We fit out small wind tunnels for university laboratories. A customer who studies perching landings needs a model glider whose wings swing forward, on a tunnel stand that sets its pitch.

1. Wind of up to 10 m/s. Allow 5 N of air load, square to the wings, at full flare.
2. Set remotely during a run: pitch from -25° to +75° in steps of 2°; both wings together from straight to 25° forward, within 1 s; ailerons ±20°; elevator and rudder ±30°.
3. Span 480 mm at most, length 550 mm at most. Pitch axis 350 to 450 mm above the floor, and nothing above 700 mm at any attitude.
4. Fuselage, wings and tail are flat plates, 3 mm thick at most. The wings' upper faces stay free of hardware.
5. The rig stands only on the customer's six-axis force sensor: 45 mm across, 15.7 mm high, range 145 N and 5 N m. Its top has six M3 holes, 4.5 mm deep, on a 38 mm circle, and two 3 mm dowel holes on that circle, at 30° and 210° from the flow.
6. Rig and sensor weigh 1.6 kg at most. Besides the sensor's cable, only a supply lead and a USB lead may leave the rig.
7. A camera to port reads the true pitch from an AprilTag 36h11, at least 50 mm square.
8. Supply is 6 V, 5 A, through a 5.5 x 2.1 mm DC plug. A switch on the rig cuts every drive.
9. If power fails, the airplane must stay where its drive can recover it.
10. A damaged wing can be changed with hand tools, without breaking glued joints.
11. Two rigs a year, for a dry laboratory. Middle price: it is a research tool, but the budget is a department's.
12. The maker is a small instrument and model shop with printers, mills, lathes, saws, laser cutting, sheet-metal and wire work, and outside suppliers for castings, mouldings, circuit boards and standard parts.

**Design reasoning**

**What full flare asks for**

At 75° the 5 N of air load has a horizontal share of 4.8 N. At the pitch axis, 374 mm above the sensor's top, that makes 1.8 N m. About the axis itself I estimate another 0.36 N m from wind and weight together, still to be tested. The sum is 2.2 N m, against a range of 5 N m. The wings then hang nose-up, and sweeping them forward lifts them. I estimate 9 N at the sweep drive, friction included.

Two rigs a year rule out tooling. The shapes come from sheet, bar and wire.

**Where the drives and the stand go**

| Choice | Taken | Rejected | Why it loses |
|---|---|---|---|
| Pitch drive | Standard servo near the base, with a push rod | The same servo on the pitch axis | Its 40.5 x 20 x 37 mm case would stand beside the fuselage, in the air being measured |
| Sweep drive | One linear actuator, a slider and two links | A sub-micro servo on each wing pivot | At full flare a straight wing asks 0.62 N x about 65 mm = 0.040 N m before friction; such a servo is rated at 0.035 |
| Upright | Two 6 mm plates with the keel between them | One 12 mm plate beside the keel | The airplane would hang outside its bearing |
| Base plate | 6 mm acrylic | 6 mm aluminium | 294 cm³ x 1.52 g/cm³ adds 0.45 kg and breaks the 1.6 kg limit |

**A pitch linkage that stops short of dead centre**

The rod meets the keel 70 mm behind the axis. The servo arm is 62 mm long, the rod 278 mm, and the arm turns 109° over the range. The rod's lever on the airplane is 58 mm at -25°, 19 mm at 75° and nothing at 87°. So the belly lands on a web between the uprights at 76°, where 17.2 mm of lever is left.

- Rod: 0.36 N m / 17.2 mm = 21 N. One 2 mm wire of this length buckles at 19 N, so a straight 2.5 mm brace, good for 47 N, takes the push.
- Servo: 21 N x 37 mm = 0.78 N m, or about 1 N m with friction. It is rated at 1.5 and stalls at 3.
- Arm, at its outer screw hole: 12.6 N x 47 mm / 141 mm³ = 4 MPa.

The axle is a brass hub in the keel with a brass sleeve clamped to each face. The sleeves turn in both uprights, and the clamping force bypasses the acrylic. With 0.05 mm of play over 16 mm, the airplane can rock 0.18°.

**An upright that barely moves**

Two plates 36 mm wide bend 0.44 mm downwind (4.8 N at 338 mm, E = 3 GPa). Stress in their 24 mm tangs is 1.4 MPa. A spacer cemented between them makes one beam against side loads. The tangs stand in a foot of five 6 mm layers. Four M3 studs clamp foot and base to the sensor, and two dowels set the direction.

**Wings that swing under the deck**

The pivots are 70 mm apart. The slider pulls the front of each root bar through a 50 mm link; 11.9 mm of travel gives 25°. Wing, frame, root bar, slider and fixed frame lie in layers below the deck. The roots lap 2 mm under its edge, straight or swept, but the front corner of a straight wing falls short of it by up to 3.4 mm.

The actuator gives 20 N against the 9 N needed. The drive post meets the ends of a slot 0.25 mm beyond each setting, so the stops use 12.4 mm of the actuator's 20 mm stroke. Each wing turns on a brass pin in an acetal bush.

**Control surfaces on tape**

Clear tape on the outer face hinges each surface, over a 45° bevel. Each surface has its own servo, rated at 0.035 N m against an estimated 0.018. The horns are 10 mm long and the servo arms 7 mm, so 30° of surface takes 46° of the servo's 60°. The aileron servos ride on the wings, so sweep does not disturb the ailerons.

**Pieces, materials and processes**

| Pieces | Material | Process, and what it asks |
|---|---|---|
| Keel, upper fuselage, deck, wings, ailerons, elevator, rudder, horns, frame bearers | Acrylic, 2.5 mm | Laser; tabs and slots locate the fuselage plates, horns and bearers; hinge bevels and tail servo pockets are milled |
| Uprights, foot layers, base, servo holders, servo arm; spacer | Acrylic, 6 mm; 4 mm | Laser; fitted holes finished in a jig |
| Fixed frame, slider, links, root bars, wing frames, rail guides | Phenolic laminate, 1.5 to 4 mm | Laser; pin holes reamed |
| Pivot bushes | Acetal | Turned and reamed |
| Hub, sleeves, pins, drive post, flanged nuts | Brass C360 | Turned in two set-ups |
| Pitch rod, brace, pushrods | Stainless steel 304 wire | Bent; the brace's ends are flattened and drilled |
| Tag | Black card, 0.2 mm | Laser-cut stencil |
| Controller and hub boards | FR4 | Etched and assembled |

Servos, actuator, controller module, connectors, switch, clips and screws are bought.

**Leads that do not pull on the balance**

The controller rides on a tongue of the base. Nine thin wires climb between the uprights to a hub board under the deck, so their pull stays within the weighed rig. The supply and USB leads are clipped under the tongue and leave in slack loops beside the sensor. With every drive stalled the current is 2.2 + 0.55 + 4 x 0.35 = 4.15 A.

**Order of assembly and service**

1. Clamp base and foot to the sensor; cement uprights, spacer and servo holders; fit the pitch servo and controller.
2. Glue hub and fixed frame to the keel; add slider, links and actuator.
3. Build the wings, lay them on and screw in the pivot pins from below.
4. Cement the deck, tape on the elevator and cement the upper fuselage over its middle; tape on the rudder; add the tail servos and hub board.
5. Lower the airplane between the uprights, fit the axle, then spring on the rod.

To change a wing, its plug, pivot screw and pin come out. The link pin then swings clear of the fixed frame, its clip comes off, and the wing slides from under the deck. One screw frees the actuator's mounting.

**Check against the brief**

1. Wind load: upright 1.4 MPa, or about 4 at the tangs' sharp shoulders, against acrylic's strength of about 70, met. Stress at the wing pivots has yet to be worked out. The 0.36 N m on the pitch drive and a rise of about 2 mm at the wing tips are estimates, to be tested.
2. Pitch range: the linkage covers it, but the servo must turn 109° and its data names no travel; that has to be specified before ordering. 2° steps: to be tested, since near full flare they take only 1° of servo. Sweep angle: met; 11.9 mm at 15 mm/s is 0.8 s, to be timed under load. If that is the no-load speed, 9 N against a 45 N stall leaves 12 mm/s and 1.0 s, without margin, and calls for faster gearing. Surface throws: met.
3. Span about 420 mm, length 481 mm, axis at 390 mm, highest point 626 mm (fin tip at -25°): met.
4. Plates 2.5 mm, with only 0.1 mm tape on the wings' upper faces: met. Their undersides carry frames and servos, which disturb the flow there.
5. Sensor fit (studs 4 mm into 4.5 mm holes) and wind moment (2.2 of 5 N m): met. The sensor also feels the stand's own drag, so a run without the airplane must be subtracted.
6. Mass: estimated at 1.2 to 1.35 kg; to be weighed. Two outside leads: met, but their pull is to be tested.
7. Tag 52 mm square, on the fixed fin: size met, reading to be tested. With the airplane level, the elevator at 30° reaches 40 + 63 x sin 30° = 71.5 mm above the pitch axis, and would cross a lower tag in the camera's view. With its white margin of 6.5 mm the tag takes a 65 mm square. Above the elevator, a fin 134 mm high with a top edge of 58 mm would be 2.5 mm too low and 7 mm too short for it. So the fin rises to 144 mm, its top edge is 70 mm long, and the margin starts at 76.5 mm. From a camera in line with the pitch axis, 600 mm to port, the raised elevator hides the fin up to 71.5 x 600 / 574 = 74.7 mm at any pitch; a nearer camera would lose some of the margin. A fin of this size weighs 4 g more than the lower one, which adds 0.007 N m to the 0.36 N m still to be tested.
8. Supply (4.15 of 5 A) and switch (it cuts the rail of all six drives): met. The tether runs close to its limit, at 0.98 A a pole against 1 A, and only if paired poles share evenly. It needs a larger connector or more supply and return poles.
9. Power failure: the 76° stop protects the flare end. There is no stop at -25°, where only the servo's gears resist; to be tested. If they yield, that end needs a stop too.
10. Wing change: to be tried on the first rig.
11. Volume: met, without tooling. Price: not costed.
12. Shop: met. Laser, mill, lathe and wire work make the pieces; the boards come from outside.

One gap is tight: at the 76° stop the rod passes the port upright by 0.9 mm.

design.py (build123d, millimetres) builds the pieces and their assembly, and ends with product, the parts list, where each made piece names the folder of its shop programs. Its other words: bodies: what moves as one, the first standing still; joins: how the copies of a body hold; joints: a tree, each at 0 in the pose drawn; flexible: thin and springy; stops: copies that meet at the end of a range; loops: pins that close a linkage; cables: drawn only; order: each copy with the way it comes from, and how far; show: about six seconds of the product at work; stands: false if it is held, hung or bolted down; mounted: what a wall, door or bench holds; in_place: wound, tied or threaded where it sits; carries: the load of its use; yearly: how many are made in a year; spec: the ratings, loads, sizes and flows of such a product; drives: what moves each axis. Part 1 of 3:

FILE: design.py
"""Variable forward-sweep wing glider on its wind-tunnel stand.

Airplane sizes run from the pitch pin: x aft, y to starboard, z up. Wing sizes hold at full sweep."""

from math import acos, atan2, cos, degrees, dist, radians, sin, sqrt

from build123d import *


# ---------------------------------------------------------------- Pose and ranges
PITCH, PITCH_RANGE = 70, (-25, 75)
PITCH_STOP = 76  # the belly lands on the strut spacer, 11 degrees short of the rod's dead centre
SWEEP = 25
AILERON_THROW, TAIL_THROW = 20, 30
STARBOARD, PORT = 1, -1

# ---------------------------------------------------------------- Sheet
PLATE = 2.5  # white acrylic of the airplane
STAND_PLATE, THIN_PLATE = 6, 4  # acrylic of the stand
LAMINATE, SLIDER_LAMINATE, BAR_LAMINATE, FRAME_LAMINATE = 1.5, 2.5, 3, 4
CARD, TAPE = 0.2, 0.1
SLOT_PLAY, PIN_PLAY, FINE_PLAY = 0.1, 0.05, 0.03  # slots are cut, and spacers turned, to the measured sheet
M3_CLOSE, M3_CLEAR = 3.1, 3.4
SMALL_TAB = 6  # locates horns, bearers and the fixed frame

# ---------------------------------------------------------------- Fuselage
DECK_TOP = 40
DECK_UNDER, DECK_MID = DECK_TOP - PLATE, DECK_TOP - PLATE / 2
NOSE, NOSE_TOP = -210, 50
COWL, CANOPY_FOOT, CANOPY_FRONT, CANOPY_TOP = (-160, 61), (-113, 66), (-85, 88), (-30, 98.5)
BACK, FIN_ROOT = (50, 88.5), (154, 69.5)
FIN_TOP, FIN_TIP_FRONT, FIN_TIP_REAR = 144, 182, 252
RUDDER_HEEL, RUDDER_FOOT = (271, 9), -4
CHIN_TOP, CHIN_FRONT, CHIN, BELLY_FRONT = (-206, 33), (-201, 10), (-191, -5), (-168, -14)
BELLY, BELLY_REAR, SKID = (20, -12.5), (155, -7.5), -9
DECK_WAIST = 25
DECK_EDGE = [(-210, 4), (-201, 28), (-138, 28), (-118, DECK_WAIST), (-22, DECK_WAIST), (3, 27.5), (133, 20)]
NOSE_NOTCH_END = -186
TAB, KEEL_TABS, UPPER_TABS = 20, (-170, -40, 40, 130), (-135, -95, 0, 80)
ROD_HOLE = (70, 3)
SPARE_HOLE_D, SPARE_HOLE_FIRST, SPARE_HOLE_PITCH, SPARE_HOLES = 2, 96, 5, 8
LEAD_HOLE, LEAD_HOLE_D = (-44, 23), 6  # passes the left wing's lead and plug

# ---------------------------------------------------------------- Tail
HINGE_GAP, BEVEL = 0.4, 2  # tape hinge over a 45 degree bevel
ELEVATOR_HINGE, RUDDER_HINGE = 157, 200
TAIL_HALF_SPAN, TAIL_TIP_FRONT, TAIL_TIP_REAR = 81, 149, 206
ELEVATOR_CORNER, JOINER = (220, 26), (176, 3)
JOINER_ROOM, JOINER_SWING = 21, 33
RUDDER_TOP, RUDDER_GAP = 53, 0.6  # the rudder lies below the marker, which stays on the fixed fin
MARKER_CELL, MARKER_CORNER = 6.5, (192, 83)  # its white margin, one cell wide, lies above the elevator at full throw
MARKER_CODE = ("110110", "010111", "111100", "011000", "101101", "001001")  # AprilTag 36h11, number 1: the pitch scale
MARKER = MARKER_CELL * (len(MARKER_CODE) + 2)

# ---------------------------------------------------------------- Wing: x aft of the aileron hinge, y along it, outward from its tip
WING_TOP = DECK_UNDER - 0.5  # the wing roots swing under the deck
WING_UNDER = WING_TOP - PLATE
WING_TIP, HINGE_SWEEP = (-166, 163), 30
TIP_CHORD, LEADING_SWEEP = 43, 27
AILERON_TIP, AILERON_TAPER = (33, -16), 11.2
AILERON_TABS, TAB_DEPTH, TAB_PLAY = ((-78, -40), (-150, -120)), 13, 0.6
AILERON_WAIST, AILERON_ROOT = (22, -152), -172  # the aileron clears the deck with the wing straight; the wing's own root fills the rest
AILERON_HORN, NOTCH_R, ROOT_GAP = -86, 2, 0.8
ROOT_LAP, ROOT_CLEAR = 2, 2.5

# ---------------------------------------------------------------- Sweep linkage
PIVOT = (-67, 35)
ROOT_BAR, ROOT_BAR_W, LINK_PIN_AT, BAR_EYE_R, LOBE_AT, LOBE_R = 85, 5, 81, 3.5, 42, 4
BAR_SWEPT = 20  # the root bars lean in by this angle at full sweep
BAR_STRAIGHT = BAR_SWEPT - SWEEP
LINK, LINK_W, LINK_EYE_R, SLIDER_HALF = 50, 3, 3, 15  # the slider's lever on a wing is 16 at full sweep and 45 when straight
OVERRUN = 0.25  # the slider runs on by this beyond straight and beyond full sweep, until its post meets an end of the frame's slot
BAR_W, FRAME_BAR_W, CROSSBAR_W = 2.5, 3.5, 12
FRAME_L, LOOP_W = 122, 17
RAIL_HALF, RAIL_W, RAIL_AHEAD, RAIL_BEHIND = 5, 3, 27, 50
GUIDES, GUIDE_W, GUIDE_LEG, GUIDE_SEAT = (-9, 51), 17, 3.5, (6, 8)
REAR_SPAR, SPAR_TIP, RIB_AT, ROOT_PLATE_AT = -16, -3, -55, -135  # the spars lie close, under the narrow acrylic wing, and meet in a root plate
PIN_D, PIN_COLLAR_D, PIN_COLLAR, PIN_CHAMFER = 2.5, 5, 0.5, 0.3
PIN_GROOVE, PIN_GROOVE_W, E_CLIP = 1.9, 0.55, (4.5, 0.5)  # for an E-clip DIN 6799 1.9
PIVOT_D, PIVOT_BOSS_R, PIVOT_HEAD_D, PIVOT_HEAD, PIVOT_PLAY = 5, 6, 10, 2, 0.1
BUSH_D, BUSH_PRESS, BUSH_FLANGE_D, BUSH_FLANGE = 7.5, 0.04, 11, 4
BUSH_PLAY = 0.06  # on the pivot pin; half of it closes as the bush is pressed in
NUT_D, NUT_FLANGE_D, NUT_FLANGE = 5, 8, 1.4
BEARER_L, BEARER_AT = 11, 14
FRAME_SLOT = 3  # the narrowest slot that the laser cuts in the frame; epoxy fills it round the tab
SPAR_UNDER = WING_UNDER - LAMINATE
BAR_UNDER = SPAR_UNDER - BAR_LAMINATE  # the slider's underside too
LINK_UNDER = BAR_UNDER - PIN_COLLAR - LAMINATE
CLIP_UNDER = LINK_UNDER - SLOT_PLAY - PIN_GROOVE_W
FRAME_TOP = BAR_UNDER - BUSH_FLANGE
FRAME_UNDER = FRAME_TOP - FRAME_LAMINATE
SKID_PIN = (LAMINATE + BAR_LAMINATE, BUSH_FLANGE - PIN_PLAY)  # how far a pin reaches above and below the underside of its seat
SLIDER_PIN = (SLIDER_LAMINATE, BUSH_FLANGE - 0.25)
PIVOT_L = BAR_UNDER - FRAME_UNDER + PIVOT_PLAY
BUSH_L = FRAME_LAMINATE - PIVOT_PLAY

ACTUATOR, ACTUATOR_ROD, ACTUATOR_ROD_L = (36.5, 15, 21.5), (6, 4), 40
ACTUATOR_OUT = 21  # case to eye at full sweep; both of the slider's stops lie inside the actuator's stroke
ACTUATOR_Y, ACTUATOR_DROP = PLATE / 2 + ACTUATOR[1] / 2, 4
POST_D, POST_FLANGE_D, POST_L, POST_PIN_D, POST_PIN_L, POST_AFT = 5, 8, 9.5, 3, 5, 4
POST_SLOT_W, POST_SLOT_WALL = 6, 4
ANCHOR_LUG, ANCHOR_BAR_W = 3.5, 10
ANCHOR_SPACER = ACTUATOR_DROP - ACTUATOR_ROD[1] / 2

# ---------------------------------------------------------------- Control servos, horns and pushrods
MICRO, MICRO_SHAFT, MICRO_GAP, MICRO_HUB_D = (20, 8.5, 17), 5, 4.7, 5  # the case; the output's place along it; from its top to the middle of the arm
MICRO_ARM, MICRO_ARM_T, MICRO_LEAD_AT = 7, 2, 14
SEAT_PLAY, SEAT_R, POCKET = 0.15, 1.6, 0.5
HORN_R, HORN_EYE_R, HORN_BASE = 10, 2.5, (3, 16)
PUSHROD_D, PUSHROD_HOLE, PUSHROD_BEND = 1, 1.1, 1.5
KEEPER_D, KEEPER_L = 2.5, 2.5
AILERON_PUSHROD, TAIL_PUSHROD = 23, 45
ELEVATOR_HORN_Y, RUDDER_HORN_Z = 23.5, 8
TAPE_W, AILERON_TAPE, ELEVATOR_TAPE, RUDDER_TAPE = 12, (-117, -4), (-78, 78), (RUDDER_FOOT + 1, RUDDER_TOP - 1)

# ---------------------------------------------------------------- Stand
STAND_H, PIN_DROP = 400, 10
PIN_Z = STAND_H - PIN_DROP
SENSOR_D, SENSOR_H, SENSOR_PCD, SENSOR_THREAD = 45, 15.7, 38, 4.5  # 45 mm six-axis sensor: M3 on a circle of 38
STUD_L, STUD_IN = 48, 4  # studs and nuts clamp the foot whatever its six sheets measure
DOWEL_D, DOWEL_L = 3, 30  # they clock the stand on the sensor
DOWEL_HOLE = DOWEL_D + PIN_PLAY
BASE, BASE_TOP = 200, SENSOR_H + STAND_PLATE
BOOM_Y, BOOM_W, PAD_X, PAD = 25, 25, 185, (100, 90)  # the tongue that carries the controller
FOOT, FOOT_CORNER, FOOT_R, FOOT_LAYERS = (46, 44), 10, 4, 5  # the rod's collar passes the cut corner with 3 to spare
FOOT_H = FOOT_LAYERS * STAND_PLATE
FOOT_STUDS, FOOT_DOWELS = [[(SENSOR_PCD / 2 * cos(radians(a)), SENSOR_PCD / 2 * sin(radians(a))) for a in angles] for angles in ((60, 120, 240, 300), (30, 210))]
STRUT_W, STRUT_R, TANG_W = 36, 14, 24
STRUT_GAP = THIN_PLATE
STRUT_PACK = STRUT_GAP + 2 * STAND_PLATE
WEB_FRONT, STOP_SPAN = -4, (70, 90)  # the spacer's web between the struts, and the stretch of belly that lands on it
BRACE_RELIEF, BRACE_RELIEF_L, BRACE_RELIEF_AT = 3, 80, -80  # in the far strut's rear edge, where the brace passes at full flare
TETHER_SLOT, TETHER_X, TETHER_IN, TETHER_OUT = (12, 6), -9, 86, 344
# The airplane's axle is a hub in the keel with a sleeve clamped to each face; it turns in both struts, and no clamping force goes through acrylic
SLEEVE_D, PITCH_HUB_D, PITCH_FLANGE_D, PITCH_FLOAT = 6, 10, 16, 0.1
PITCH_HUB_L = STRUT_GAP - 2 * PITCH_FLOAT
PITCH_FLANGE = (PITCH_HUB_L - PLATE) / 2
SLEEVE_L = STAND_PLATE + 2 * PITCH_FLOAT
AXLE_HALF = PITCH_HUB_L / 2 + SLEEVE_L
SERVO, SERVO_AT, SERVO_SHAFT = (40.5, 20, 37), (56, PIN_Z - 294), 10  # standard servo case
SERVO_HOLES, SERVO_EARS, SERVO_EAR_AT = (48, 10), (54, 2.5), 27  # standard servo holes
SERVO_BOTTOM, SERVO_DISC_D, SERVO_DISC_H, SERVO_DISC_PCD, SERVO_SPOKE_W = -14, 18, 5.5, 30, 7
SERVO_SEAMS, SERVO_SEAM = (7, 23), 0.4
HOLDER_W, HOLDER_TAB = 60, 36
HOLDER_H = SERVO_AT[1] + SERVO[1] / 2 - BASE_TOP
SERVO_SPACER = SERVO_EAR_AT - 2 * STAND_PLATE
ARM, ARM_TAIL, ARM_W, ARM_TIP, ARM_T = 62, 26, 12, 4, STAND_PLATE
ARM_Y = SERVO_BOTTOM + SERVO[2] + SERVO_DISC_H
ROD, ROD_D, ROD_BEND, ROD_SPREAD = 278, 2, 2.5, 17
ROD_TAIL, ROD_TAIL_ANGLE, ROD_TAIL_BEND = 20, 78, 6  # the tail's bend is wide enough to swing through the keel's hole
ROD_HOLE_D, ROD_SEAT_D = 2.2, 2.1
BRACE_D, BRACE_FLAT, BRACE_END = 2.5, 7, 2.5  # the near strand: it takes 21 N at full flare and buckles at 47
BRACE_SIDE = BRACE_D / 2 + SLOT_PLAY
ROD_COLLAR_D, ROD_COLLAR_L = 6, 4

# ---------------------------------------------------------------- Boards and plugs
BOARD, BOARD_T, BOARD_HOLES, BOARD_AT, BOARD_SPACER = (76, 52), 1.6, (68, 44), (PAD_X, BOOM_Y + 14), 4
SWITCH_AT, SWITCH_BODY, SWITCH_LEAD_HOLE = (PAD_X - 33, BOOM_Y - 30), (19, 12.7), (PAD_X - 10, BOOM_Y - 30)  # near the tongue's root, so that a push leaves its tags clear of the floor
HUB, HUB_T, HUB_AT, HUB_PAD = (52, 20), 1, (20, 13), 1
SH = dict(pitch=1, ends=3, depth=2.9, height=4.25, wall=0.4)  # JST SH, top entry
XH = dict(pitch=2.5, ends=4.9, depth=5.75, height=7, wall=0.8)  # JST XH, top entry
VH = dict(pitch=3.96, ends=5.84, depth=9.7, height=9.4, wall=0.9)  # JST VH, shrouded, top entry
PLUG_PROUD, PLUG_GRIP = 2.5, 0.06
JACK, JACK_AXIS, JACK_BORE, JACK_DEPTH, JACK_PIN = (14.4, 9, 11), 6.5, 6.3, 9, 2  # takes the 5.5 x 2.1 DC plug
JACK_AT = ((BOARD[0] - JACK[0]) / 2, -10)
SWITCH_SOCKET, SERVO_SOCKET, TETHER_SOCKET = (6, -19), (-14, -19), (-31, 2)
JACK_LEGS = [(-6.5, 0, 1.6), (-0.5, 0, 1.6), (-3.5, 4.7, 1.6)]  # x, y and hole of each leg
VH_LEGS = [(-VH["pitch"] / 2, -0.35, 1.7), (VH["pitch"] / 2, -0.35, 1.7), (3.5, -3.75, 1.45)]
HUB_INLET, HUB_SOCKETS = (0, -5), [(9.5 * k, 5) for k in range(-2, 3)]
LEAD_WIRE_D, TETHER_WIRE_D, PITCH_WIRE_D = 0.6, 0.7, 1.2
CLIP, CLIP_BORE, LEAD_CLIP_BORE = (6, 8, 0.7), 3.2, 3.7
MODULE, MODULE_AT, MODULE_LIFT, MODULE_PITCH, MODULE_PINS, MODULE_ROWS = (43.2, 17.8, 1.6), (12.73, 8), 2.5, 2.54, 15, 15.24  # Arduino Nano
USB_SOCKET, USB_SHELL, USB_PLUG, USB_PROUD = (9, 7.7, 4), (6, 6.8, 3), (18, 10.6, 8), 2  # USB Mini-B
USB_MOUTH, USB_AXIS = MODULE[0] / 2 + USB_PROUD, MODULE_LIFT + MODULE[2] + USB_SOCKET[2] / 2
DC_PLUG, DC_BARREL, OUTSIDE_LEAD_D = (9, 20), 5.5, 3.5

UP = (Align.CENTER, Align.CENTER, Align.MIN)
DOWN = (Align.CENTER, Align.CENTER, Align.MAX)


# ================================================================ Geometry that follows from the sizes
def polar(origin, length, angle):
    return origin[0] + length * cos(radians(angle)), origin[1] + length * sin(radians(angle))


def bearing(a, b):
    return degrees(atan2(b[1] - a[1], b[0] - a[0]))


def crossing(a, angle_a, b, angle_b):
    """Where two lines meet, each given by a point and its direction."""
    return polar(a, dist(a, b) * sin(radians(bearing(a, b) - angle_b)) / sin(radians(angle_a - angle_b)), angle_a)


def in_wing(point):
    """A point of the airplane's plan, in the right wing's own axes."""
    return polar((0, 0), dist(WING_TIP, point), bearing(WING_TIP, point) - HINGE_SWEEP)


def on_root_bar(ahead, outward=0):
    """A point by the right root bar, in the wing's own axes."""
    return polar(polar(in_wing(PIVOT), ahead, BAR_WAY), outward, BAR_WAY - 90)


def swept(point):
    """Where a point of the straight right wing lies at full sweep."""
    return polar(PIVOT, dist(PIVOT, point), bearing(PIVOT, point) + SWEEP)


def link_pin(lean):
    return polar(PIVOT, LINK_PIN_AT, 180 + lean)


def slider_x(lean):
    x, y = link_pin(lean)
    return x + sqrt(LINK**2 - (y - SLIDER_HALF) ** 2)


def bar_lean(x):
    """The lean of the root bars with the slider at x."""
    pin = (x, SLIDER_HALF)
    reach = dist(PIVOT, pin)
    return bearing(pin, PIVOT) - degrees(acos((LINK_PIN_AT**2 + reach**2 - LINK**2) / (2 * LINK_PIN_AT * reach)))


def pitched(point, pitch):
    """A point of the airplane's side, in the stand's x and z."""
    return polar((0, PIN_Z), dist((0, 0), point), bearing((0, 0), point) - pitch)


def belly(x):
    """The point of the keel's lower edge at x."""
    front, rear = [(polar(BELLY, dist(BELLY, end) / 2, bearing(BELLY, end)), bearing(BELLY, end) + 90) for end in (BELLY_FRONT, BELLY_REAR)]
    centre = crossing(*front, *rear)
    return x, centre[1] - sqrt(dist(centre, BELLY) ** 2 - (x - centre[0]) ** 2)


def rod_top(pitch):
    return pitched(ROD_HOLE, pitch)


def arm_angle(pitch):
    """The direction of the servo arm, from +x toward +z."""
    reach = dist(SERVO_AXIS, rod_top(pitch))
    return bearing(SERVO_AXIS, rod_top(pitch)) + degrees(acos((ARM**2 + reach**2 - ROD**2) / (2 * ARM * reach)))


def horn_hole(angle):
    return polar((0, 0), HORN_R, angle - 90)


def micro_axis(pushrod, sunk=0):
    """A control servo's output, ahead of the hinge and below the taped face, so both are negative; its case is sunk into the other face."""
    z = sunk - PLATE - MICRO[1] / 2
    return -sqrt(pushrod**2 - (z - MICRO_ARM + HORN_R) ** 2), z


def micro_seat(hinge_x, horn_at, pushrod, case_side, sunk=0):
    """The middle of a control servo's case on its plate."""
    return hinge_x + micro_axis(pushrod, sunk)[0] - MICRO_SHAFT, horn_at + case_side * (MICRO_GAP + MICRO[2] / 2)


BAR_WAY = 180 + BAR_SWEPT - HINGE_SWEEP
LEADING_WAY = LEADING_SWEEP - HINGE_SWEEP - 90
LEADING_TIP = polar((0, 0), TIP_CHORD, 180 - HINGE_SWEEP)
AILERON_CORNER = crossing(AILERON_TIP, AILERON_TAPER - 90, (0, AILERON_ROOT), 0)
SLIDER_X, STROKE = slider_x(BAR_SWEPT), slider_x(BAR_SWEPT) - slider_x(BAR_STRAIGHT)
ANCHOR_X = SLIDER_X + POST_AFT - ACTUATOR_OUT - ACTUATOR[0] - ANCHOR_LUG
WINDOW_REAR, WINDOW_FRONT = PIVOT[0] - GUIDES[0] + GUIDE_SEAT[0] / 2 + SLOT_PLAY, ANCHOR_X - ANCHOR_BAR_W / 2 - SLOT_PLAY
SEAT = (MICRO[0] + 2 * SEAT_PLAY, MICRO[2] + 2 * SEAT_PLAY)
AILERON_SEAT = micro_seat(0, AILERON_HORN, AILERON_PUSHROD, -1)
ELEVATOR_SEAT = micro_seat(ELEVATOR_HINGE, ELEVATOR_HORN_Y, TAIL_PUSHROD, -1, POCKET)
RUDDER_SEAT = micro_seat(RUDDER_HINGE, RUDDER_HORN_Z, TAIL_PUSHROD, 1, POCKET)
BRACE_ENDS = (PLATE / 2 + BRACE_SIDE, 0), (ARM_Y - BRACE_SIDE, -ROD)
ROD_COLLAR_Y = BRACE_ENDS[1][0] - 1 - ROD_COLLAR_L / 2
SERVO_AXIS = (SERVO_AT[0] + SERVO_SHAFT, SERVO_AT[1])
ARM_EYE = polar(SERVO_AXIS, ARM, arm_angle(PITCH))
RUDDER_WAY = bearing(RUDDER_HEEL, (FIN_TIP_REAR, FIN_TOP))
JOINER_AXIS = (ELEVATOR_HINGE - HINGE_GAP / 2, DECK_MID)
POST_REAR = RUDDER_HINGE - HINGE_GAP / 2

# The lines that bound the wing's root, each a point and a direction in the wing's axes
SWEPT_LAP, SWEPT_CLEAR = [(in_wing((PIVOT[0], y)), -HINGE_SWEEP) for y in (DECK_WAIST - ROOT_LAP, ROOT_CLEAR)]
STRAIGHT_LAP, STRAIGHT_CLEAR = [(in_wing(swept((PIVOT[0], y))), SWEEP - HINGE_SWEEP) for y in (DECK_WAIST - ROOT_LAP, ROOT_CLEAR)]
GUIDE_CLEAR = (in_wing((PIVOT[0], GUIDE_W / 2 + 2)), -HINGE_SWEEP)


def bar(a, b, width=BAR_W):
    """Adds a round-ended bar from a to b to the open sketch."""
    with Locations(((a[0] + b[0]) / 2, (a[1] + b[1]) / 2)):
        SlotCenterToCenter(dist(a, b), width, rotation=bearing(a, b))


def taper(a, radius_a, b, radius_b):
    """Adds two discs and what lies between their tangents to the open sketch."""
    ways = [bearing(a, b) + side * degrees(acos((radius_a - radius_b) / dist(a, b))) for side in (-1, 1)]
    Polygon(polar(a, radius_a, ways[0]), polar(b, radius_b, ways[0]), polar(b, radius_b, ways[1]), polar(a, radius_a, ways[1]), align=None)
    for centre, radius in ((a, radius_a), (b, radius_b)):
        with Locations(centre):
            Circle(radius)


def corner(sketch, point):
    return sketch.vertices().sort_by_distance((*point, 0))[0]


def bevel(x, way, y0, y1, z, z_way):
    """The wedge that a hinge edge at x loses: it reaches toward way in x, and from the face at z toward z_way."""
    with BuildPart() as wedge:
        with BuildSketch(Plane.XZ.offset(-y1)):
            Polygon((x, z), (x + way * BEVEL, z), (x, z + z_way * BEVEL), align=None)
        extrude(amount=y1 - y0, dir=(0, -1, 0))
    return wedge.part


def joiner_room():
    """Cuts the fan in which the elevator's joiner swings from the open sketch."""
    x = JOINER_AXIS[0]
    with BuildSketch(mode=Mode.PRIVATE) as fan:
        with Locations(JOINER_AXIS):
            Circle(JOINER_ROOM)
        upper, lower = (x, DECK_TOP), (x, DECK_UNDER - 2 * HINGE_GAP)
        Polygon(lower, polar(lower, 2 * JOINER_ROOM, -JOINER_SWING), polar(upper, 2 * JOINER_ROOM, JOINER_SWING), upper, align=None, mode=Mode.INTERSECT)
    add(fan.sketch, mode=Mode.SUBTRACT)


def aileron_room():
    """Cuts the room in which the aileron and its tabs swing from the open sketch."""
    rear, slant = -HINGE_GAP / 2, bearing(AILERON_WAIST, AILERON_CORNER)
    tongue, root = (rear, AILERON_TABS[-1][0] - TAB_PLAY), polar(AILERON_CORNER, ROOT_GAP, slant - 90)
    with BuildSketch(mode=Mode.PRIVATE) as room:
        beyond = polar(root, TAB_DEPTH, slant)
        Polygon((rear, TIP_CHORD), tongue, crossing(tongue, bearing((0, AILERON_TABS[-1][0]), AILERON_WAIST), root, slant), beyond, (beyond[0], TIP_CHORD), align=None)
        for y0, y1 in AILERON_TABS:
            with Locations((NOTCH_R, y0 - TAB_PLAY)):
                RectangleRounded(NOTCH_R + TAB_DEPTH + TAB_PLAY, y1 - y0 + 2 * TAB_PLAY, NOTCH_R, align=(Align.MAX, Align.MIN))
    add(room.sketch, mode=Mode.SUBTRACT)


def tab_slot(place, rotation=0, width=PLATE + SLOT_PLAY):
    """Cuts the slot for a small tab of the airplane's sheet from the open sketch."""
    with Locations(place):
        Rectangle(SMALL_TAB + SLOT_PLAY, width, rotation=rotation, mode=Mode.SUBTRACT)


def servo_pocket(seat):
    """The shallow pocket in which a tail servo is glued."""
    with BuildPart() as pocket:
        with BuildSketch():
            with Locations(seat):
                RectangleRounded(*SEAT, SEAT_R)
        extrude(amount=POCKET)
    return pocket.part


def disc(outside, bore, thickness):
    with BuildPart() as part:
        Cylinder(outside / 2, thickness, align=UP)
        Hole(bore / 2)
    return part.part


# ================================================================ Airframe
def make_keel():
    with BuildPart() as part:
        with BuildSketch():
            with BuildLine():
                Polyline((POST_REAR, SKID), (POST_REAR, DECK_MID), JOINER_AXIS, (JOINER_AXIS[0], DECK_UNDER), (WINDOW_REAR, DECK_UNDER),
                         (WINDOW_REAR, FRAME_UNDER), (WINDOW_FRONT, FRAME_UNDER), (WINDOW_FRONT, DECK_UNDER),
                         (NOSE_NOTCH_END, DECK_UNDER), (NOSE_NOTCH_END, CHIN_TOP[1]), CHIN_TOP)
                RadiusArc(CHIN_TOP, CHIN_FRONT, -90)
                RadiusArc(CHIN_FRONT, CHIN, -40)
                RadiusArc(CHIN, BELLY_FRONT, -33)
                ThreePointArc(BELLY_FRONT, BELLY, BELLY_REAR)
                RadiusArc(BELLY_REAR, (POST_REAR, SKID), 400)
            make_face()
            with Locations(*[(x, DECK_MID) for x in KEEL_TABS]):
                Rectangle(TAB, PLATE)
            with Locations((PIVOT[0], FRAME_UNDER)):
                Rectangle(SMALL_TAB, FRAME_LAMINATE, align=(Align.CENTER, Align.MIN))
            joiner_room()
            with Locations((SPARE_HOLE_FIRST, 0)):
                with GridLocations(SPARE_HOLE_PITCH, 0, SPARE_HOLES, 1, align=Align.MIN):
                    Circle(SPARE_HOLE_D / 2, mode=Mode.SUBTRACT)
            with Locations(LEAD_HOLE):
                Circle(LEAD_HOLE_D / 2, mode=Mode.SUBTRACT)
        extrude(amount=PLATE)
        Hole(PITCH_HUB_D / 2)
        with Locations(ROD_HOLE):
            Hole(ROD_HOLE_D / 2)
        add(servo_pocket(RUDDER_SEAT), mode=Mode.SUBTRACT)
    return part.part


def make_upper_fuselage():
    """Canopy, back and the whole fin, which carries the marker."""
    fin_foot, tips = (POST_REAR, RUDDER_TOP + RUDDER_GAP), ((FIN_TIP_REAR, FIN_TOP), (FIN_TIP_FRONT, FIN_TOP))
    with BuildPart() as part:
        with BuildSketch() as outline:
            with BuildLine():
                Polyline((NOSE, NOSE_TOP), (NOSE, DECK_TOP), (JOINER_AXIS[0], DECK_TOP), JOINER_AXIS, (POST_REAR, DECK_MID), fin_foot,
                         crossing(RUDDER_HEEL, RUDDER_WAY, fin_foot, 0), *tips, FIN_ROOT)
                ThreePointArc(FIN_ROOT, BACK, CANOPY_TOP)
                ThreePointArc(CANOPY_TOP, CANOPY_FRONT, CANOPY_FOOT)
                ThreePointArc(CANOPY_FOOT, COWL, (NOSE, NOSE_TOP))
            make_face()
            fillet(corner(outline, FIN_ROOT), 7)
            fillet([corner(outline, p) for p in ((NOSE, NOSE_TOP), tips[0])], 2)
            fillet(corner(outline, tips[1]), 6)
            with Locations(*[(x, DECK_MID) for x in UPPER_TABS]):
                Rectangle(TAB, PLATE)
            joiner_room()
        extrude(amount=PLATE)
    return part.part


def make_deck():
    rear = JOINER_AXIS[0]
    with BuildPart() as part:
        with BuildSketch() as outline:
            Polygon((NOSE_NOTCH_END, 0), (rear, 0), (rear, TAIL_HALF_SPAN), (TAIL_TIP_FRONT, TAIL_HALF_SPAN), *DECK_EDGE[::-1], (NOSE_NOTCH_END, DECK_EDGE[0][1]), align=None)
            fillet([corner(outline, p) for p in (*DECK_EDGE[:2], (TAIL_TIP_FRONT, TAIL_HALF_SPAN))], 1.5)
            fillet([corner(outline, p) for p in DECK_EDGE[2:-1]], 60)
            mirror(about=Plane.XZ)
            with Locations(*[(x, 0) for x in KEEL_TABS + UPPER_TABS]):
                Rectangle(TAB + SLOT_PLAY, PLATE + SLOT_PLAY, mode=Mode.SUBTRACT)
        extrude(amount=PLATE)
        add(servo_pocket(ELEVATOR_SEAT), mode=Mode.SUBTRACT)
    return part.part


def make_elevator():
    front = ELEVATOR_HINGE + HINGE_GAP / 2
    with BuildPart() as part:
        with BuildSketch() as outline:
            Polygon((front, 0), (JOINER[0], 0), JOINER, ELEVATOR_CORNER, (TAIL_TIP_REAR, TAIL_HALF_SPAN), (front, TAIL_HALF_SPAN), align=None)
            fillet([corner(outline, p) for p in (JOINER, ELEVATOR_CORNER, (TAIL_TIP_REAR, TAIL_HALF_SPAN))], 1.5)
            mirror(about=Plane.XZ)
            tab_slot((ELEVATOR_HINGE + sum(HORN_BASE) / 2, ELEVATOR_HORN_Y))
        extrude(amount=PLATE)
        add(bevel(front, 1, -TAIL_HALF_SPAN, TAIL_HALF_SPAN, 0, 1), mode=Mode.SUBTRACT)
    return part.part


def make_rudder():
    front = RUDDER_HINGE + HINGE_GAP / 2
    with BuildPart() as part:
        with BuildSketch() as outline:
            Polygon((front, RUDDER_FOOT), RUDDER_HEEL, crossing(RUDDER_HEEL, RUDDER_WAY, (front, RUDDER_TOP), 0), (front, RUDDER_TOP), align=None)
            fillet(corner(outline, RUDDER_HEEL), 2)
            tab_slot((RUDDER_HINGE + sum(HORN_BASE) / 2, RUDDER_HORN_Z))
        extrude(amount=PLATE)
        add(bevel(front, 1, RUDDER_FOOT, RUDDER_TOP, 0, 1), mode=Mode.SUBTRACT)
    return part.part


def make_marker():
    """A black stencil: the white fin shows through its open cells."""
    cells = [(MARKER_CELL * (k + 1.5), MARKER - MARKER_CELL * (row + 1.5)) for row, bits in enumerate(MARKER_CODE) for k, bit in enumerate(bits) if bit == "1"]
    with BuildPart() as part:
        with BuildSketch():
            Rectangle(MARKER, MARKER, align=Align.MIN)
            with Locations(*cells):
                Rectangle(MARKER_CELL, MARKER_CELL, mode=Mode.SUBTRACT)
            with Locations((2 * MARKER_CELL, 3 * MARKER_CELL)):
                Rectangle(1, 1)  # a web where two open cells meet at a corner
        extrude(amount=CARD)
    return part.part


def make_right_wing():
    rear = -HINGE_GAP / 2
    lines = [(LEADING_TIP, LEADING_WAY), SWEPT_CLEAR, STRAIGHT_LAP, SWEPT_LAP, STRAIGHT_CLEAR, (AILERON_TIP, AILERON_TAPER - 90)]
    root = [crossing(*a, *b) for a, b in zip(lines, lines[1:])]
    with BuildPart() as part:
        with BuildSketch() as outline:
            Polygon(crossing(LEADING_TIP, -HINGE_SWEEP, (rear, 0), 90), LEADING_TIP, *root, AILERON_TIP, align=None)
            fillet([corner(outline, p) for p in (LEADING_TIP, *root)], 1.5)
            aileron_room()
        extrude(amount=PLATE / 2, both=True)
        add(bevel(rear, -1, AILERON_TABS[-1][1], TAPE_W, -PLATE / 2, 1), mode=Mode.SUBTRACT)
    return part.part


def make_left_wing():
    with BuildPart() as part:
        add(make_right_wing())
        mirror(about=Plane.XY, mode=Mode.REPLACE)
    return part.part


def make_aileron():
    front = HINGE_GAP / 2
    with BuildPart() as part:
        with BuildSketch() as outline:
            Polygon((front, 0), (front, AILERON_TABS[-1][0]), AILERON_WAIST, AILERON_CORNER, AILERON_TIP, align=None)
            fillet([corner(outline, p) for p in (AILERON_CORNER, AILERON_TIP)], 1)
            for y0, y1 in AILERON_TABS:
                with Locations((front, y0)):
                    Rectangle(TAB_DEPTH + front, y1 - y0, align=(Align.MAX, Align.MIN))
                fillet([corner(outline, (-TAB_DEPTH, y)) for y in (y0, y1)], NOTCH_R - TAB_PLAY)
            tab_slot((sum(HORN_BASE) / 2, AILERON_HORN))
        extrude(amount=PLATE / 2, both=True)
    return part.part


def make_horn():
    """Its origin lies on the hinge line; its tab is cemented into its surface from the hidden face."""
    eye = (0, -HORN_R)
    with BuildPart() as part:
        with BuildSketch():
            with BuildLine():
                front, rear = (HORN_BASE[0], -PLATE), (HORN_BASE[1], -PLATE)
                ends = [polar(eye, HORN_EYE_R, bearing(eye, p) + way * degrees(acos(HORN_EYE_R / dist(eye, p)))) for p, way in ((front, 1), (rear, -1))]
                Polyline(ends[0], front, rear, ends[1])
                ThreePointArc(ends[0], polar(eye, HORN_EYE_R, 225), ends[1])
            make_face()
            with Locations((sum(HORN_BASE) / 2, -PLATE / 2)):
                Rectangle(SMALL_TAB, PLATE)
        extrude(amount=PLATE / 2, both=True)
        with Locations(eye):
            Hole(PUSHROD_HOLE / 2)
    return part.part


# ================================================================ Sweep linkage
def make_fixed_frame():
    """Its origin lies midway between the wing pivots. Its front loop is glued along the keel's far face."""
    pivot, apex, anchor = (0, PIVOT[1]), (-LINK_PIN_AT, 0), ANCHOR_X - PIVOT[0]
    lean = bearing(pivot, apex) % 360
    post = (SLIDER_X - STROKE / 2 + POST_AFT - PIVOT[0], ACTUATOR_Y)
    slot_l, beside_keel = STROKE + 2 * OVERRUN + POST_D, (PLATE + FRAME_BAR_W) / 2
    with BuildPart() as part:
        with BuildSketch():
            bar((0, 0), pivot, CROSSBAR_W)
            bar(pivot, apex, FRAME_BAR_W)
            bar(pivot, polar(pivot, LINK_PIN_AT, 180 + BAR_STRAIGHT), FRAME_BAR_W)
            with BuildLine():
                CenterArc(pivot, LINK_PIN_AT, 180 + BAR_STRAIGHT, lean - 180 - BAR_STRAIGHT)
            trace(line_width=FRAME_BAR_W)
            mirror(about=Plane.XZ)
            Polygon(apex, *[(polar(pivot, LINK_PIN_AT - 2 * FRAME_BAR_W, lean)[0], side * 1.5 * FRAME_BAR_W) for side in (PORT, STARBOARD)], align=None)
            bar((0, 0), (anchor, 0), FRAME_BAR_W)
            loop = [(anchor, beside_keel), (-FRAME_L, beside_keel), (-FRAME_L, LOOP_W), crossing(pivot, lean, (0, LOOP_W), 0)]
            for a, b in zip(loop, loop[1:]):
                bar(a, b, FRAME_BAR_W)
            with Locations((anchor - ANCHOR_BAR_W / 2, -FRAME_BAR_W / 2)):
                Rectangle(ANCHOR_BAR_W + NUT_D, LOOP_W + FRAME_BAR_W, align=Align.MIN)
            with Locations((post[0], 0)):
                Rectangle(slot_l + 2 * POST_SLOT_WALL, LOOP_W + FRAME_BAR_W / 2, align=(Align.CENTER, Align.MIN))
            with Locations(post):
                SlotOverall(slot_l, POST_SLOT_W, mode=Mode.SUBTRACT)
            for ahead in GUIDES:
                with Locations((-ahead, 0)):
                    Rectangle(*GUIDE_SEAT)
                    with GridLocations(0, FRAME_BAR_W + GUIDE_SEAT[1] / 2, 1, 2):
                        Rectangle(LAMINATE + SLOT_PLAY, GUIDE_SEAT[1] / 2, mode=Mode.SUBTRACT)
            tab_slot((0, 0), 0, FRAME_SLOT)
            for side in (PORT, STARBOARD):
                tab_slot((0, side * BEARER_AT), 90, FRAME_SLOT)
        extrude(amount=FRAME_LAMINATE)
        with Locations(pivot, (0, -PIVOT[1])):
            Hole(BUSH_D / 2)
        with Locations((anchor, ACTUATOR_Y)):
            Hole(NUT_D / 2)
    return part.part


def make_wing_frame():
    """Spars, rib, servo seat and root plate; the flange of the pivot's nut lies in it, between wing and root bar."""
    pivot = in_wing(PIVOT)
    front_tip = crossing(polar(LEADING_TIP, BAR_W, LEADING_WAY + 90), LEADING_WAY, (0, LEADING_TIP[1] - 2 * BAR_W + SPAR_TIP), 0)
    front_spar = (front_tip, LEADING_WAY)
    front_root, lap = crossing(*front_spar, pivot, BAR_WAY), (polar(STRAIGHT_LAP[0], BAR_W, STRAIGHT_LAP[1] + 90), STRAIGHT_LAP[1])
    seat_ends = [AILERON_SEAT[1] + side * (SEAT[1] / 2 + BAR_W) for side in (-1, 1)]
    with BuildPart() as part:
        with BuildSketch():
            bar(pivot, on_root_bar(ROOT_BAR), ROOT_BAR_W)
            taper(pivot, PIVOT_BOSS_R, on_root_bar(LINK_PIN_AT), BAR_EYE_R)
            Polygon((0, ROOT_PLATE_AT), crossing(*front_spar, (0, ROOT_PLATE_AT), 0), front_root, crossing(*GUIDE_CLEAR, pivot, BAR_WAY),
                    crossing(*GUIDE_CLEAR, *lap), crossing(*lap, pivot, BAR_WAY + 90), pivot, align=None)
            bar(front_tip, front_root)
            bar((REAR_SPAR, SPAR_TIP), (REAR_SPAR, ROOT_PLATE_AT))
            bar((REAR_SPAR, RIB_AT), crossing(*front_spar, (0, RIB_AT), 0))
            Polygon(*[(REAR_SPAR, y) for y in seat_ends], *[crossing(*front_spar, (0, y), 0) for y in seat_ends[::-1]], align=None)
            with Locations(AILERON_SEAT):
                Rectangle(*SEAT, mode=Mode.SUBTRACT)
            with Locations(pivot):
                Circle(NUT_FLANGE_D / 2 + SLOT_PLAY, mode=Mode.SUBTRACT)
            aileron_room()
        extrude(amount=LAMINATE / 2, both=True)
        with Locations(on_root_bar(LINK_PIN_AT)):
            Hole(PIN_D / 2)
    return part.part


def make_root_bar():
    """Glued under the wing frame, it seats the pivot's nut and the skid pin, and stiffens the root against twist."""
    pivot = in_wing(PIVOT)
    with BuildPart() as part:
        with BuildSketch():
            taper(pivot, PIVOT_BOSS_R, on_root_bar(LINK_PIN_AT), BAR_EYE_R)
            with Locations(on_root_bar(LOBE_AT, BAR_EYE_R)):
                Circle(LOBE_R)
            aileron_room()
        extrude(amount=BAR_LAMINATE / 2, both=True)
        with Locations(pivot):
            Hole(NUT_D / 2)
        with Locations(on_root_bar(LINK_PIN_AT)):
            Hole(PIN_D / 2)
    return part.part


def make_slider():
    pins, post = [(0, side * SLIDER_HALF) for side in (PORT, STARBOARD)], (POST_AFT, ACTUATOR_Y)
    with BuildPart() as part:
        with BuildSketch():
            bar(*pins, 2 * LINK_EYE_R)
            with Locations(post):
                Circle(POST_D)
            for side in (PORT, STARBOARD):
                bar((-RAIL_AHEAD, side * RAIL_HALF), (RAIL_BEHIND, side * RAIL_HALF), RAIL_W)
        extrude(amount=SLIDER_LAMINATE)
        with Locations(*pins):
            Hole(PIN_D / 2)
        with Locations(post):
            Hole(POST_D / 2)
    return part.part


def make_rail_guide():
    """Its legs stand in notches of the frame's spine, on which its origin lies."""
    rail_z = BAR_UNDER - FRAME_TOP + SLIDER_LAMINATE / 2
    window = (RAIL_W + 2 * SLOT_PLAY, SLIDER_LAMINATE + 2 * SLOT_PLAY)
    with BuildPart() as part:
        with BuildSketch():
            with Locations((0, -GUIDE_LEG)):
                RectangleRounded(GUIDE_W, GUIDE_LEG + rail_z + window[1] / 2 + LAMINATE, 1, align=(Align.CENTER, Align.MIN))
                Rectangle(FRAME_BAR_W + SLOT_PLAY, GUIDE_LEG, align=(Align.CENTER, Align.MIN), mode=Mode.SUBTRACT)
            with Locations(*[(side * RAIL_HALF, rail_z) for side in (PORT, STARBOARD)]):
                Rectangle(*window, mode=Mode.SUBTRACT)
        extrude(amount=LAMINATE / 2, both=True)
    return part.part


def make_frame_bearer():
    with BuildPart() as part:
        with BuildSketch():
            Rectangle(BEARER_L, DECK_UNDER - FRAME_TOP, align=(Align.CENTER, Align.MIN))
            Rectangle(SMALL_TAB, FRAME_LAMINATE, align=(Align.CENTER, Align.MAX))
        extrude(amount=PLATE / 2, both=True)
    return part.part


def make_link():
    with BuildPart() as part:
        with BuildSketch():
            bar((0, 0), (LINK, 0), LINK_W)
            with Locations((0, 0), (LINK, 0)):
                Circle(LINK_EYE_R)
        extrude(amount=LAMINATE)
        with Locations((0, 0), (LINK, 0)):
            Hole(PIN_D / 2)
    return part.part


def collared_pin(above, below):
    """It is glued into its seat from below, up to its collar at z = 0; the link runs under the collar, kept on by an E-clip."""
    with BuildPart() as part:
        with Locations((0, 0, -below)):
            Cylinder((PIN_D - FINE_PLAY) / 2, above + below, align=UP)
        chamfer(part.edges().filter_by(GeomType.CIRCLE), PIN_CHAMFER)
        Cylinder(PIN_COLLAR_D / 2, PIN_COLLAR, align=DOWN)
        with BuildSketch(Plane.XY.offset(CLIP_UNDER - BAR_UNDER)):
            Circle(PIN_D)
            Circle(PIN_GROOVE / 2, mode=Mode.SUBTRACT)
        extrude(amount=PIN_GROOVE_W, mode=Mode.SUBTRACT)
    return part.part


def make_skid_pin():
    """Its tip rides on the frame's curved bar."""
    return collared_pin(*SKID_PIN)


def make_slider_pin():
    return collared_pin(*SLIDER_PIN)


def flanged_sleeve(flange_d, flange, d, length, bore):
    """The flange lies below z = 0 and the shank above."""
    with BuildPart() as part:
        Cylinder(flange_d / 2, flange, align=DOWN)
        Cylinder(d / 2, length, align=UP)
        chamfer(part.edges().filter_by(GeomType.CIRCLE).sort_by(Axis.Z)[-1], PIN_CHAMFER)
        Hole(bore / 2)
    return part.part


def make_pivot_pin():
    """The wing's journal: its screw clamps it to the nut in the wing, metal on metal, and frees the wing from below."""
    return flanged_sleeve(PIVOT_HEAD_D, PIVOT_HEAD, PIVOT_D - BUSH_PLAY, PIVOT_L, M3_CLOSE)


def make_pivot_bush():
    return flanged_sleeve(BUSH_FLANGE_D, BUSH_FLANGE, BUSH_D + BUSH_PRESS, BUSH_L, PIVOT_D)


def make_flanged_nut():
    """Tapped M3; one takes each pivot screw and one the actuator's anchor screw."""
    return flanged_sleeve(NUT_FLANGE_D, NUT_FLANGE, NUT_D - FINE_PLAY, BAR_LAMINATE, 3)


def make_drive_post():
    """It is glued into the slider from below, up to its flange at z = 0; its pin stands in the actuator's eye."""
    with BuildPart() as part:
        Cylinder((POST_D - FINE_PLAY) / 2, SLIDER_LAMINATE, align=UP)
        Cylinder(POST_FLANGE_D / 2, PIN_COLLAR, align=DOWN)
        Cylinder(POST_D / 2, POST_L, align=DOWN)
        Cylinder((POST_PIN_D - PIN_PLAY) / 2, POST_L + POST_PIN_L, align=DOWN)
        rims = part.edges().filter_by(GeomType.CIRCLE).sort_by(Axis.Z)
        chamfer([rims[0], rims[-1]], PIN_CHAMFER)
    return part.part


# ================================================================ Wire
def pushrod_path(length):
    """Two legs, pushed in from the side through the servo's arm and the horn; a keeper on each holds it."""
    back, tip = PLATE / 2 + PUSHROD_BEND + SLOT_PLAY, -PLATE / 2 - KEEPER_L - 2 * SLOT_PLAY
    with BuildLine() as path:
        FilletPolyline((0, tip), (0, back), (length, back), (length, tip), radius=PUSHROD_BEND)
    return path.wire()


def pitch_rod_path():
    """The far strand: a tail, a leg through the keel, and a leg back through the arm."""
    near, far = -PLATE / 2 - ROD_TAIL_BEND, ARM_Y + ARM_T + ROD_BEND + 2 * SLOT_PLAY
    tail_x, tail_z = polar((0, 0), ROD_TAIL, ROD_TAIL_ANGLE - 90)
    with BuildLine() as path:
        FilletPolyline((tail_x, near, tail_z), (0, near, 0), (0, ROD_SPREAD, 0), (0, far, -ROD), (0, ROD_COLLAR_Y - ROD_COLLAR_L / 2 - 0.5, -ROD),
                       radius=(ROD_TAIL_BEND, ROD_BEND, ROD_BEND))
    return path.wire()


def wire_form(path, d):
    with BuildPart() as part:
        with BuildSketch(Plane(path @ 0, z_dir=path % 0)):
            Circle(d / 2)
        sweep(path=path)
    return part.part


def make_aileron_pushrod():
    return wire_form(pushrod_path(AILERON_PUSHROD), PUSHROD_D)


def make_tail_pushrod():
    return wire_form(pushrod_path(TAIL_PUSHROD), PUSHROD_D)


def make_pitch_rod():
    return wire_form(pitch_rod_path(), ROD_D)


def make_rod_brace():
    """The near strand, along x from its upper hole; each end is hammered flat and drilled for the rod's leg."""
    middle, round_from = dist(*BRACE_ENDS) / 2, BRACE_FLAT - BRACE_END + 1.2 * BRACE_D
    flat_size = (1.96 * BRACE_D, 0.4 * BRACE_D)
    with BuildPart() as part:
        with BuildSketch(Plane.YZ.offset(BRACE_FLAT - BRACE_END)):
            Rectangle(*flat_size)
        with BuildSketch(Plane.YZ.offset(round_from)):
            Circle(BRACE_D / 2)
        loft()
        extrude(part.faces().sort_by(Axis.X)[0], amount=BRACE_FLAT)
        extrude(part.faces().sort_by(Axis.X)[-1], amount=middle - round_from)
        Hole(ROD_SEAT_D / 2)
        mirror(about=Plane.YZ.offset(middle))
    return part.part


# ================================================================ Stand
def make_near_strut():
    """Its origin is the pitch pin. Both struts are cemented with a bar through their bores."""
    shoulder = PIN_Z - BASE_TOP - FOOT_H
    with BuildPart() as part:
        with BuildSketch() as outline:
            with Locations((0, PIN_DROP)):
                Rectangle(STRUT_W, PIN_DROP + shoulder, align=(Align.CENTER, Align.MAX))
            fillet(outline.vertices().group_by(Axis.Y)[-1], STRUT_R)
            with Locations((0, -shoulder)):
                Rectangle(TANG_W, FOOT_H, align=(Align.CENTER, Align.MAX))
            chamfer(outline.vertices().group_by(Axis.Y)[0], 1)
        extrude(amount=STAND_PLATE)
        Hole(SLEEVE_D / 2)
    return part.part


def make_far_strut():
    with BuildPart() as part:
        add(make_near_strut())
        with BuildSketch():
            with Locations(*[(TETHER_X, z - PIN_Z) for z in (TETHER_IN, TETHER_OUT)]):
                SlotOverall(*TETHER_SLOT, rotation=90)
            with BuildLine():
                ends = [(STRUT_W / 2, BRACE_RELIEF_AT + side * BRACE_RELIEF_L / 2) for side in (-1, 1)]
                ThreePointArc(ends[0], (STRUT_W / 2 - BRACE_RELIEF, BRACE_RELIEF_AT), ends[1])
                Line(*ends)
            make_face()
        extrude(amount=STAND_PLATE, mode=Mode.SUBTRACT)
    return part.part


def make_strut_spacer():
    """Cemented between the struts, it makes one beam of them; its slanted top is the pitch stop. Its origin lies on the floor."""
    upper, lower = [pitched(belly(x), PITCH_STOP) for x in STOP_SPAN]
    half, foot_top = TANG_W / 2, BASE_TOP + FOOT_H
    with BuildPart() as part:
        with BuildSketch() as outline:
            Polygon((-half, BASE_TOP), (half, BASE_TOP), crossing(upper, bearing(upper, lower), (half, 0), 90), upper, (WEB_FRONT, upper[1]),
                    (WEB_FRONT, foot_top + half + WEB_FRONT), (-half, foot_top), align=None)
            chamfer(outline.vertices().group_by(Axis.Y)[0], 1)
        extrude(amount=STRUT_GAP)
    return part.part


def make_foot_layer():
    with BuildPart() as part:
        with BuildSketch() as outline:
            Rectangle(*FOOT)
            chamfer(outline.vertices(), FOOT_CORNER)
            fillet(outline.vertices(), FOOT_R)
            Rectangle(TANG_W + SLOT_PLAY, STRUT_PACK + SLOT_PLAY, mode=Mode.SUBTRACT)
        extrude(amount=STAND_PLATE)
        with Locations(*FOOT_STUDS):
            Hole(M3_CLEAR / 2)
        with Locations(*FOOT_DOWELS):
            Hole(DOWEL_HOLE / 2)
    return part.part


HOLDER_FACES = (SERVO_BOTTOM + STAND_PLATE, SERVO_BOTTOM + SERVO_EAR_AT)
BOARD_SCREWS = [(BOARD_AT[0] + p.position.X, BOARD_AT[1] + p.position.Y) for p in GridLocations(*BOARD_HOLES, 2, 2)]


def make_base_plate():
    with BuildPart() as part:
        with BuildSketch() as outline:
            Rectangle(BASE, BASE)
            with Locations((0, BOOM_Y)):
                Rectangle(PAD_X, BOOM_W, align=(Align.MIN, Align.CENTER))
            with Locations((PAD_X, BOOM_Y)):
                Rectangle(*PAD)
            fillet(outline.vertices(), 3)
            with Locations(*[(SERVO_AT[0], y - STAND_PLATE / 2) for y in HOLDER_FACES]):
                Rectangle(HOLDER_TAB + SLOT_PLAY, STAND_PLATE + SLOT_PLAY, mode=Mode.SUBTRACT)
            with Locations(SWITCH_AT):
                Rectangle(*[size + SLOT_PLAY for size in SWITCH_BODY], mode=Mode.SUBTRACT)
            with Locations(SWITCH_LEAD_HOLE):
                Circle(5, mode=Mode.SUBTRACT)
        extrude(amount=STAND_PLATE)
        with Locations(*FOOT_STUDS):
            Hole(M3_CLEAR / 2)
        with Locations(*FOOT_DOWELS):
            Hole(DOWEL_HOLE / 2)
        with Locations(*BOARD_SCREWS):
            Hole(3 / 2)
    return part.part

def make_servo_holder():
    """Its origin is the middle of the servo."""
    with BuildPart() as part:
        with BuildSketch() as outline:
            with Locations((0, SERVO[1] / 2)):
                Rectangle(HOLDER_W, HOLDER_H, align=(Align.CENTER, Align.MAX))
            with Locations((0, SERVO[1] / 2 - HOLDER_H)):
                Rectangle(HOLDER_TAB, STAND_PLATE, align=(Align.CENTER, Align.MAX))
            chamfer(outline.vertices().group_by(Axis.Y)[0], 1)
            Rectangle(SERVO[0] + 2 * SLOT_PLAY, SERVO[1] + 2 * SLOT_PLAY, mode=Mode.SUBTRACT)
        extrude(amount=STAND_PLATE)
        with GridLocations(*SERVO_HOLES, 2, 2):
            Hole(M3_CLEAR / 2)
    return part.part


def make_servo_arm():
    with BuildPart() as part:
        with BuildSketch():
            with Locations((-ARM_TAIL, 0)):
                RectangleRounded(ARM_TAIL + ARM + ARM_TIP, ARM_W, 2, align=(Align.MIN, Align.CENTER))
        extrude(amount=ARM_T)
        with GridLocations(SERVO_DISC_PCD / 2, 0, 3, 1):
            Hole(M3_CLOSE / 2)
        with Locations((ARM, 0)):
            Hole(ROD_SEAT_D / 2)
    return part.part


def make_pitch_sleeve():
    with BuildPart() as part:
        add(disc(SLEEVE_D - PIN_PLAY, M3_CLOSE, SLEEVE_L))
        chamfer(part.edges().filter_by(GeomType.CIRCLE).group_by(Axis.Z)[-1].sort_by(SortBy.RADIUS)[-1], PIN_CHAMFER)
    return part.part


def make_pitch_hub():
    """Glued into the keel from the far side, up to its flange."""
    return flanged_sleeve(PITCH_FLANGE_D, PITCH_FLANGE, PITCH_HUB_D - FINE_PLAY, PITCH_HUB_L - PITCH_FLANGE, M3_CLOSE)


# ================================================================ Boards
def make_controller_board():
    with BuildPart() as part:
        with BuildSketch():
            RectangleRounded(*BOARD, 2)
        extrude(amount=BOARD_T)
        with GridLocations(*BOARD_HOLES, 2, 2):
            Hole(3.2 / 2)
        for middle, legs in ((JACK_AT, JACK_LEGS), (SWITCH_SOCKET, VH_LEGS)):
            for x, y, d in legs:
                with Locations((middle[0] + x, middle[1] + y)):
                    Hole(d / 2)
        with Locations(MODULE_AT), GridLocations(MODULE_PITCH, MODULE_ROWS, MODULE_PINS, 2):
            Hole(1 / 2)
    return part.part


def make_hub_board():
    with BuildPart() as part:
        with BuildSketch():
            RectangleRounded(*HUB, 2)
        extrude(amount=HUB_T)
    return part.part


# ================================================================ Bought parts
def make_hub_pad():
    with BuildPart() as part:
        Box(HUB[0] - 4, HUB[1] - 2, HUB_PAD, align=UP)
    return part.part


def make_tape(span, angle=0, notch=None):
    """Hinge tape along y, with its aft half raised by angle; over the span notch its front half is trimmed away."""
    half = TAPE_W / 2
    knee = polar((0, 0), TAPE / cos(radians(angle / 2)), 90 + angle / 2)
    end = polar((0, 0), half, angle)
    with BuildPart() as part:
        with BuildSketch(Plane.XZ.offset(-max(span))):
            Polygon((-half, 0), (0, 0), end, polar(end, TAPE, angle + 90), knee, (-half, TAPE), align=None)
        extrude(amount=max(span) - min(span), dir=(0, -1, 0))
        if notch:
            with Locations((1, sum(notch) / 2)):
                Box(TAPE_W, abs(notch[1] - notch[0]) + 2, TAPE_W, align=(Align.MAX, Align.CENTER, Align.CENTER), mode=Mode.SUBTRACT)
    return part.part


def make_aileron_tape(side):
    return make_tape([side * y for y in AILERON_TAPE], -side * AILERON_THROW, [side * y for y in AILERON_TABS[0]])


def make_micro_servo():
    """Sub-micro servo without lugs. Its output lies along z, and the middle of its arm at z = 0."""
    with BuildPart() as part:
        with Locations((-MICRO_SHAFT, 0, -MICRO_GAP)):
            Box(*MICRO, align=DOWN)
        fillet(part.edges(), 1)
        with Locations((0, 0, -MICRO_GAP)):
            Cylinder(MICRO_HUB_D / 2, MICRO_GAP - MICRO_ARM_T, align=UP)
        Cylinder(1.52, 2 * MICRO_GAP, align=DOWN, mode=Mode.SUBTRACT)
    return part.part


def make_micro_servo_arm():
    """The output shaft with its splined arm, which points along x."""
    with BuildPart() as part:
        with BuildSketch():
            taper((0, 0), MICRO_HUB_D / 2, (MICRO_ARM, 0), 1.7)
            with Locations((MICRO_ARM, 0)):
                Circle(PUSHROD_HOLE / 2, mode=Mode.SUBTRACT)
        extrude(amount=MICRO_ARM_T / 2, both=True)
        Cylinder(1.5, 2 * MICRO_GAP, align=DOWN)
    return part.part


def make_actuator():
    """Its origin is where the rod leaves it; the lug at its other end is its mounting."""
    with BuildPart() as part:
        with Locations((0, 0, ACTUATOR_DROP)):
            Box(*ACTUATOR, align=(Align.MAX, Align.CENTER, Align.MAX))
        fillet(part.edges().filter_by(Axis.X).group_by(Axis.Z)[0], 4)
        with BuildSketch():
            bar((-ACTUATOR[0], 0), (-ACTUATOR[0] - ANCHOR_LUG, 0), ACTUATOR_ROD[0])
            with Locations((-ACTUATOR[0] - ANCHOR_LUG, 0)):
                Circle(3.1 / 2, mode=Mode.SUBTRACT)
        extrude(amount=ACTUATOR_ROD[1] / 2, both=True)
        Box(ACTUATOR[0] - 2, *[size + SLOT_PLAY for size in ACTUATOR_ROD], align=(Align.MAX, Align.CENTER, Align.CENTER), mode=Mode.SUBTRACT)
    return part.part


def make_actuator_rod():
    with BuildPart() as part:
        with BuildSketch():
            bar((0, 0), (ACTUATOR_ROD[0] - ACTUATOR_ROD_L, 0), ACTUATOR_ROD[0])
        extrude(amount=ACTUATOR_ROD[1] / 2, both=True)
        Hole(POST_PIN_D / 2)
    return part.part


def make_pitch_servo():
    """It stands on z = 0, with its output on top."""
    with BuildPart() as part:
        with BuildSketch():
            RectangleRounded(*SERVO[:2], 1)
        extrude(amount=SERVO[2])
        for z in SERVO_SEAMS:
            with BuildSketch(Plane.XY.offset(z)):
                RectangleRounded(*SERVO[:2], 1)
                RectangleRounded(*[size - 2 * SERVO_SEAM for size in SERVO[:2]], 1, mode=Mode.SUBTRACT)
            extrude(amount=-SERVO_SEAM, mode=Mode.SUBTRACT)
        with BuildSketch(Plane.XY.offset(SERVO_EAR_AT)):
            RectangleRounded(SERVO_EARS[0], SERVO[1] - 1, 1)
            with GridLocations(*SERVO_HOLES, 2, 2):
                Circle(2, mode=Mode.SUBTRACT)
        extrude(amount=SERVO_EARS[1])
        with Locations((SERVO_SHAFT, 0, SERVO[2])):
            Cylinder(6.5, 1.5, align=UP)
            Cylinder(3.02, 12, mode=Mode.SUBTRACT)
        with Locations((SERVO[0] / 2, 0, 9)):
            Box(3, 4, 4, align=(Align.MIN, Align.CENTER, Align.CENTER))
    return part.part


def make_pitch_servo_disc():
    """The output shaft with its two-spoked metal disc, whose face is z = 0."""
    with BuildPart() as part:
        with BuildSketch():
            Circle(SERVO_DISC_D / 2)
            SlotCenterToCenter(SERVO_DISC_PCD, SERVO_SPOKE_W)
        extrude(amount=-3)
        Cylinder(3, SERVO_DISC_H + 6, align=DOWN)
        Hole(3 / 2, 6)
        with GridLocations(SERVO_DISC_PCD, 0, 2, 1):
            Hole(3 / 2)
    return part.part


def make_sensor():
    with BuildPart() as part:
        Cylinder(SENSOR_D / 2, SENSOR_H, align=UP)
        chamfer(part.edges().filter_by(GeomType.CIRCLE), 0.5)
        with Locations(Location((0, SENSOR_D / 2 - 1, 5), (-90, 0, 0))):
            Cylinder(3, 12, align=UP)
        for face in (Plane.XY.offset(SENSOR_H), Plane.YX):  # the lower holes take the tunnel floor's screws
            with Locations(face), PolarLocations(SENSOR_PCD / 2, 6):
                Hole(3 / 2, SENSOR_THREAD)
        with Locations(*[(x, y, SENSOR_H) for x, y in FOOT_DOWELS]):
            Hole((DOWEL_D + FINE_PLAY) / 2, STUD_IN)
    return part.part
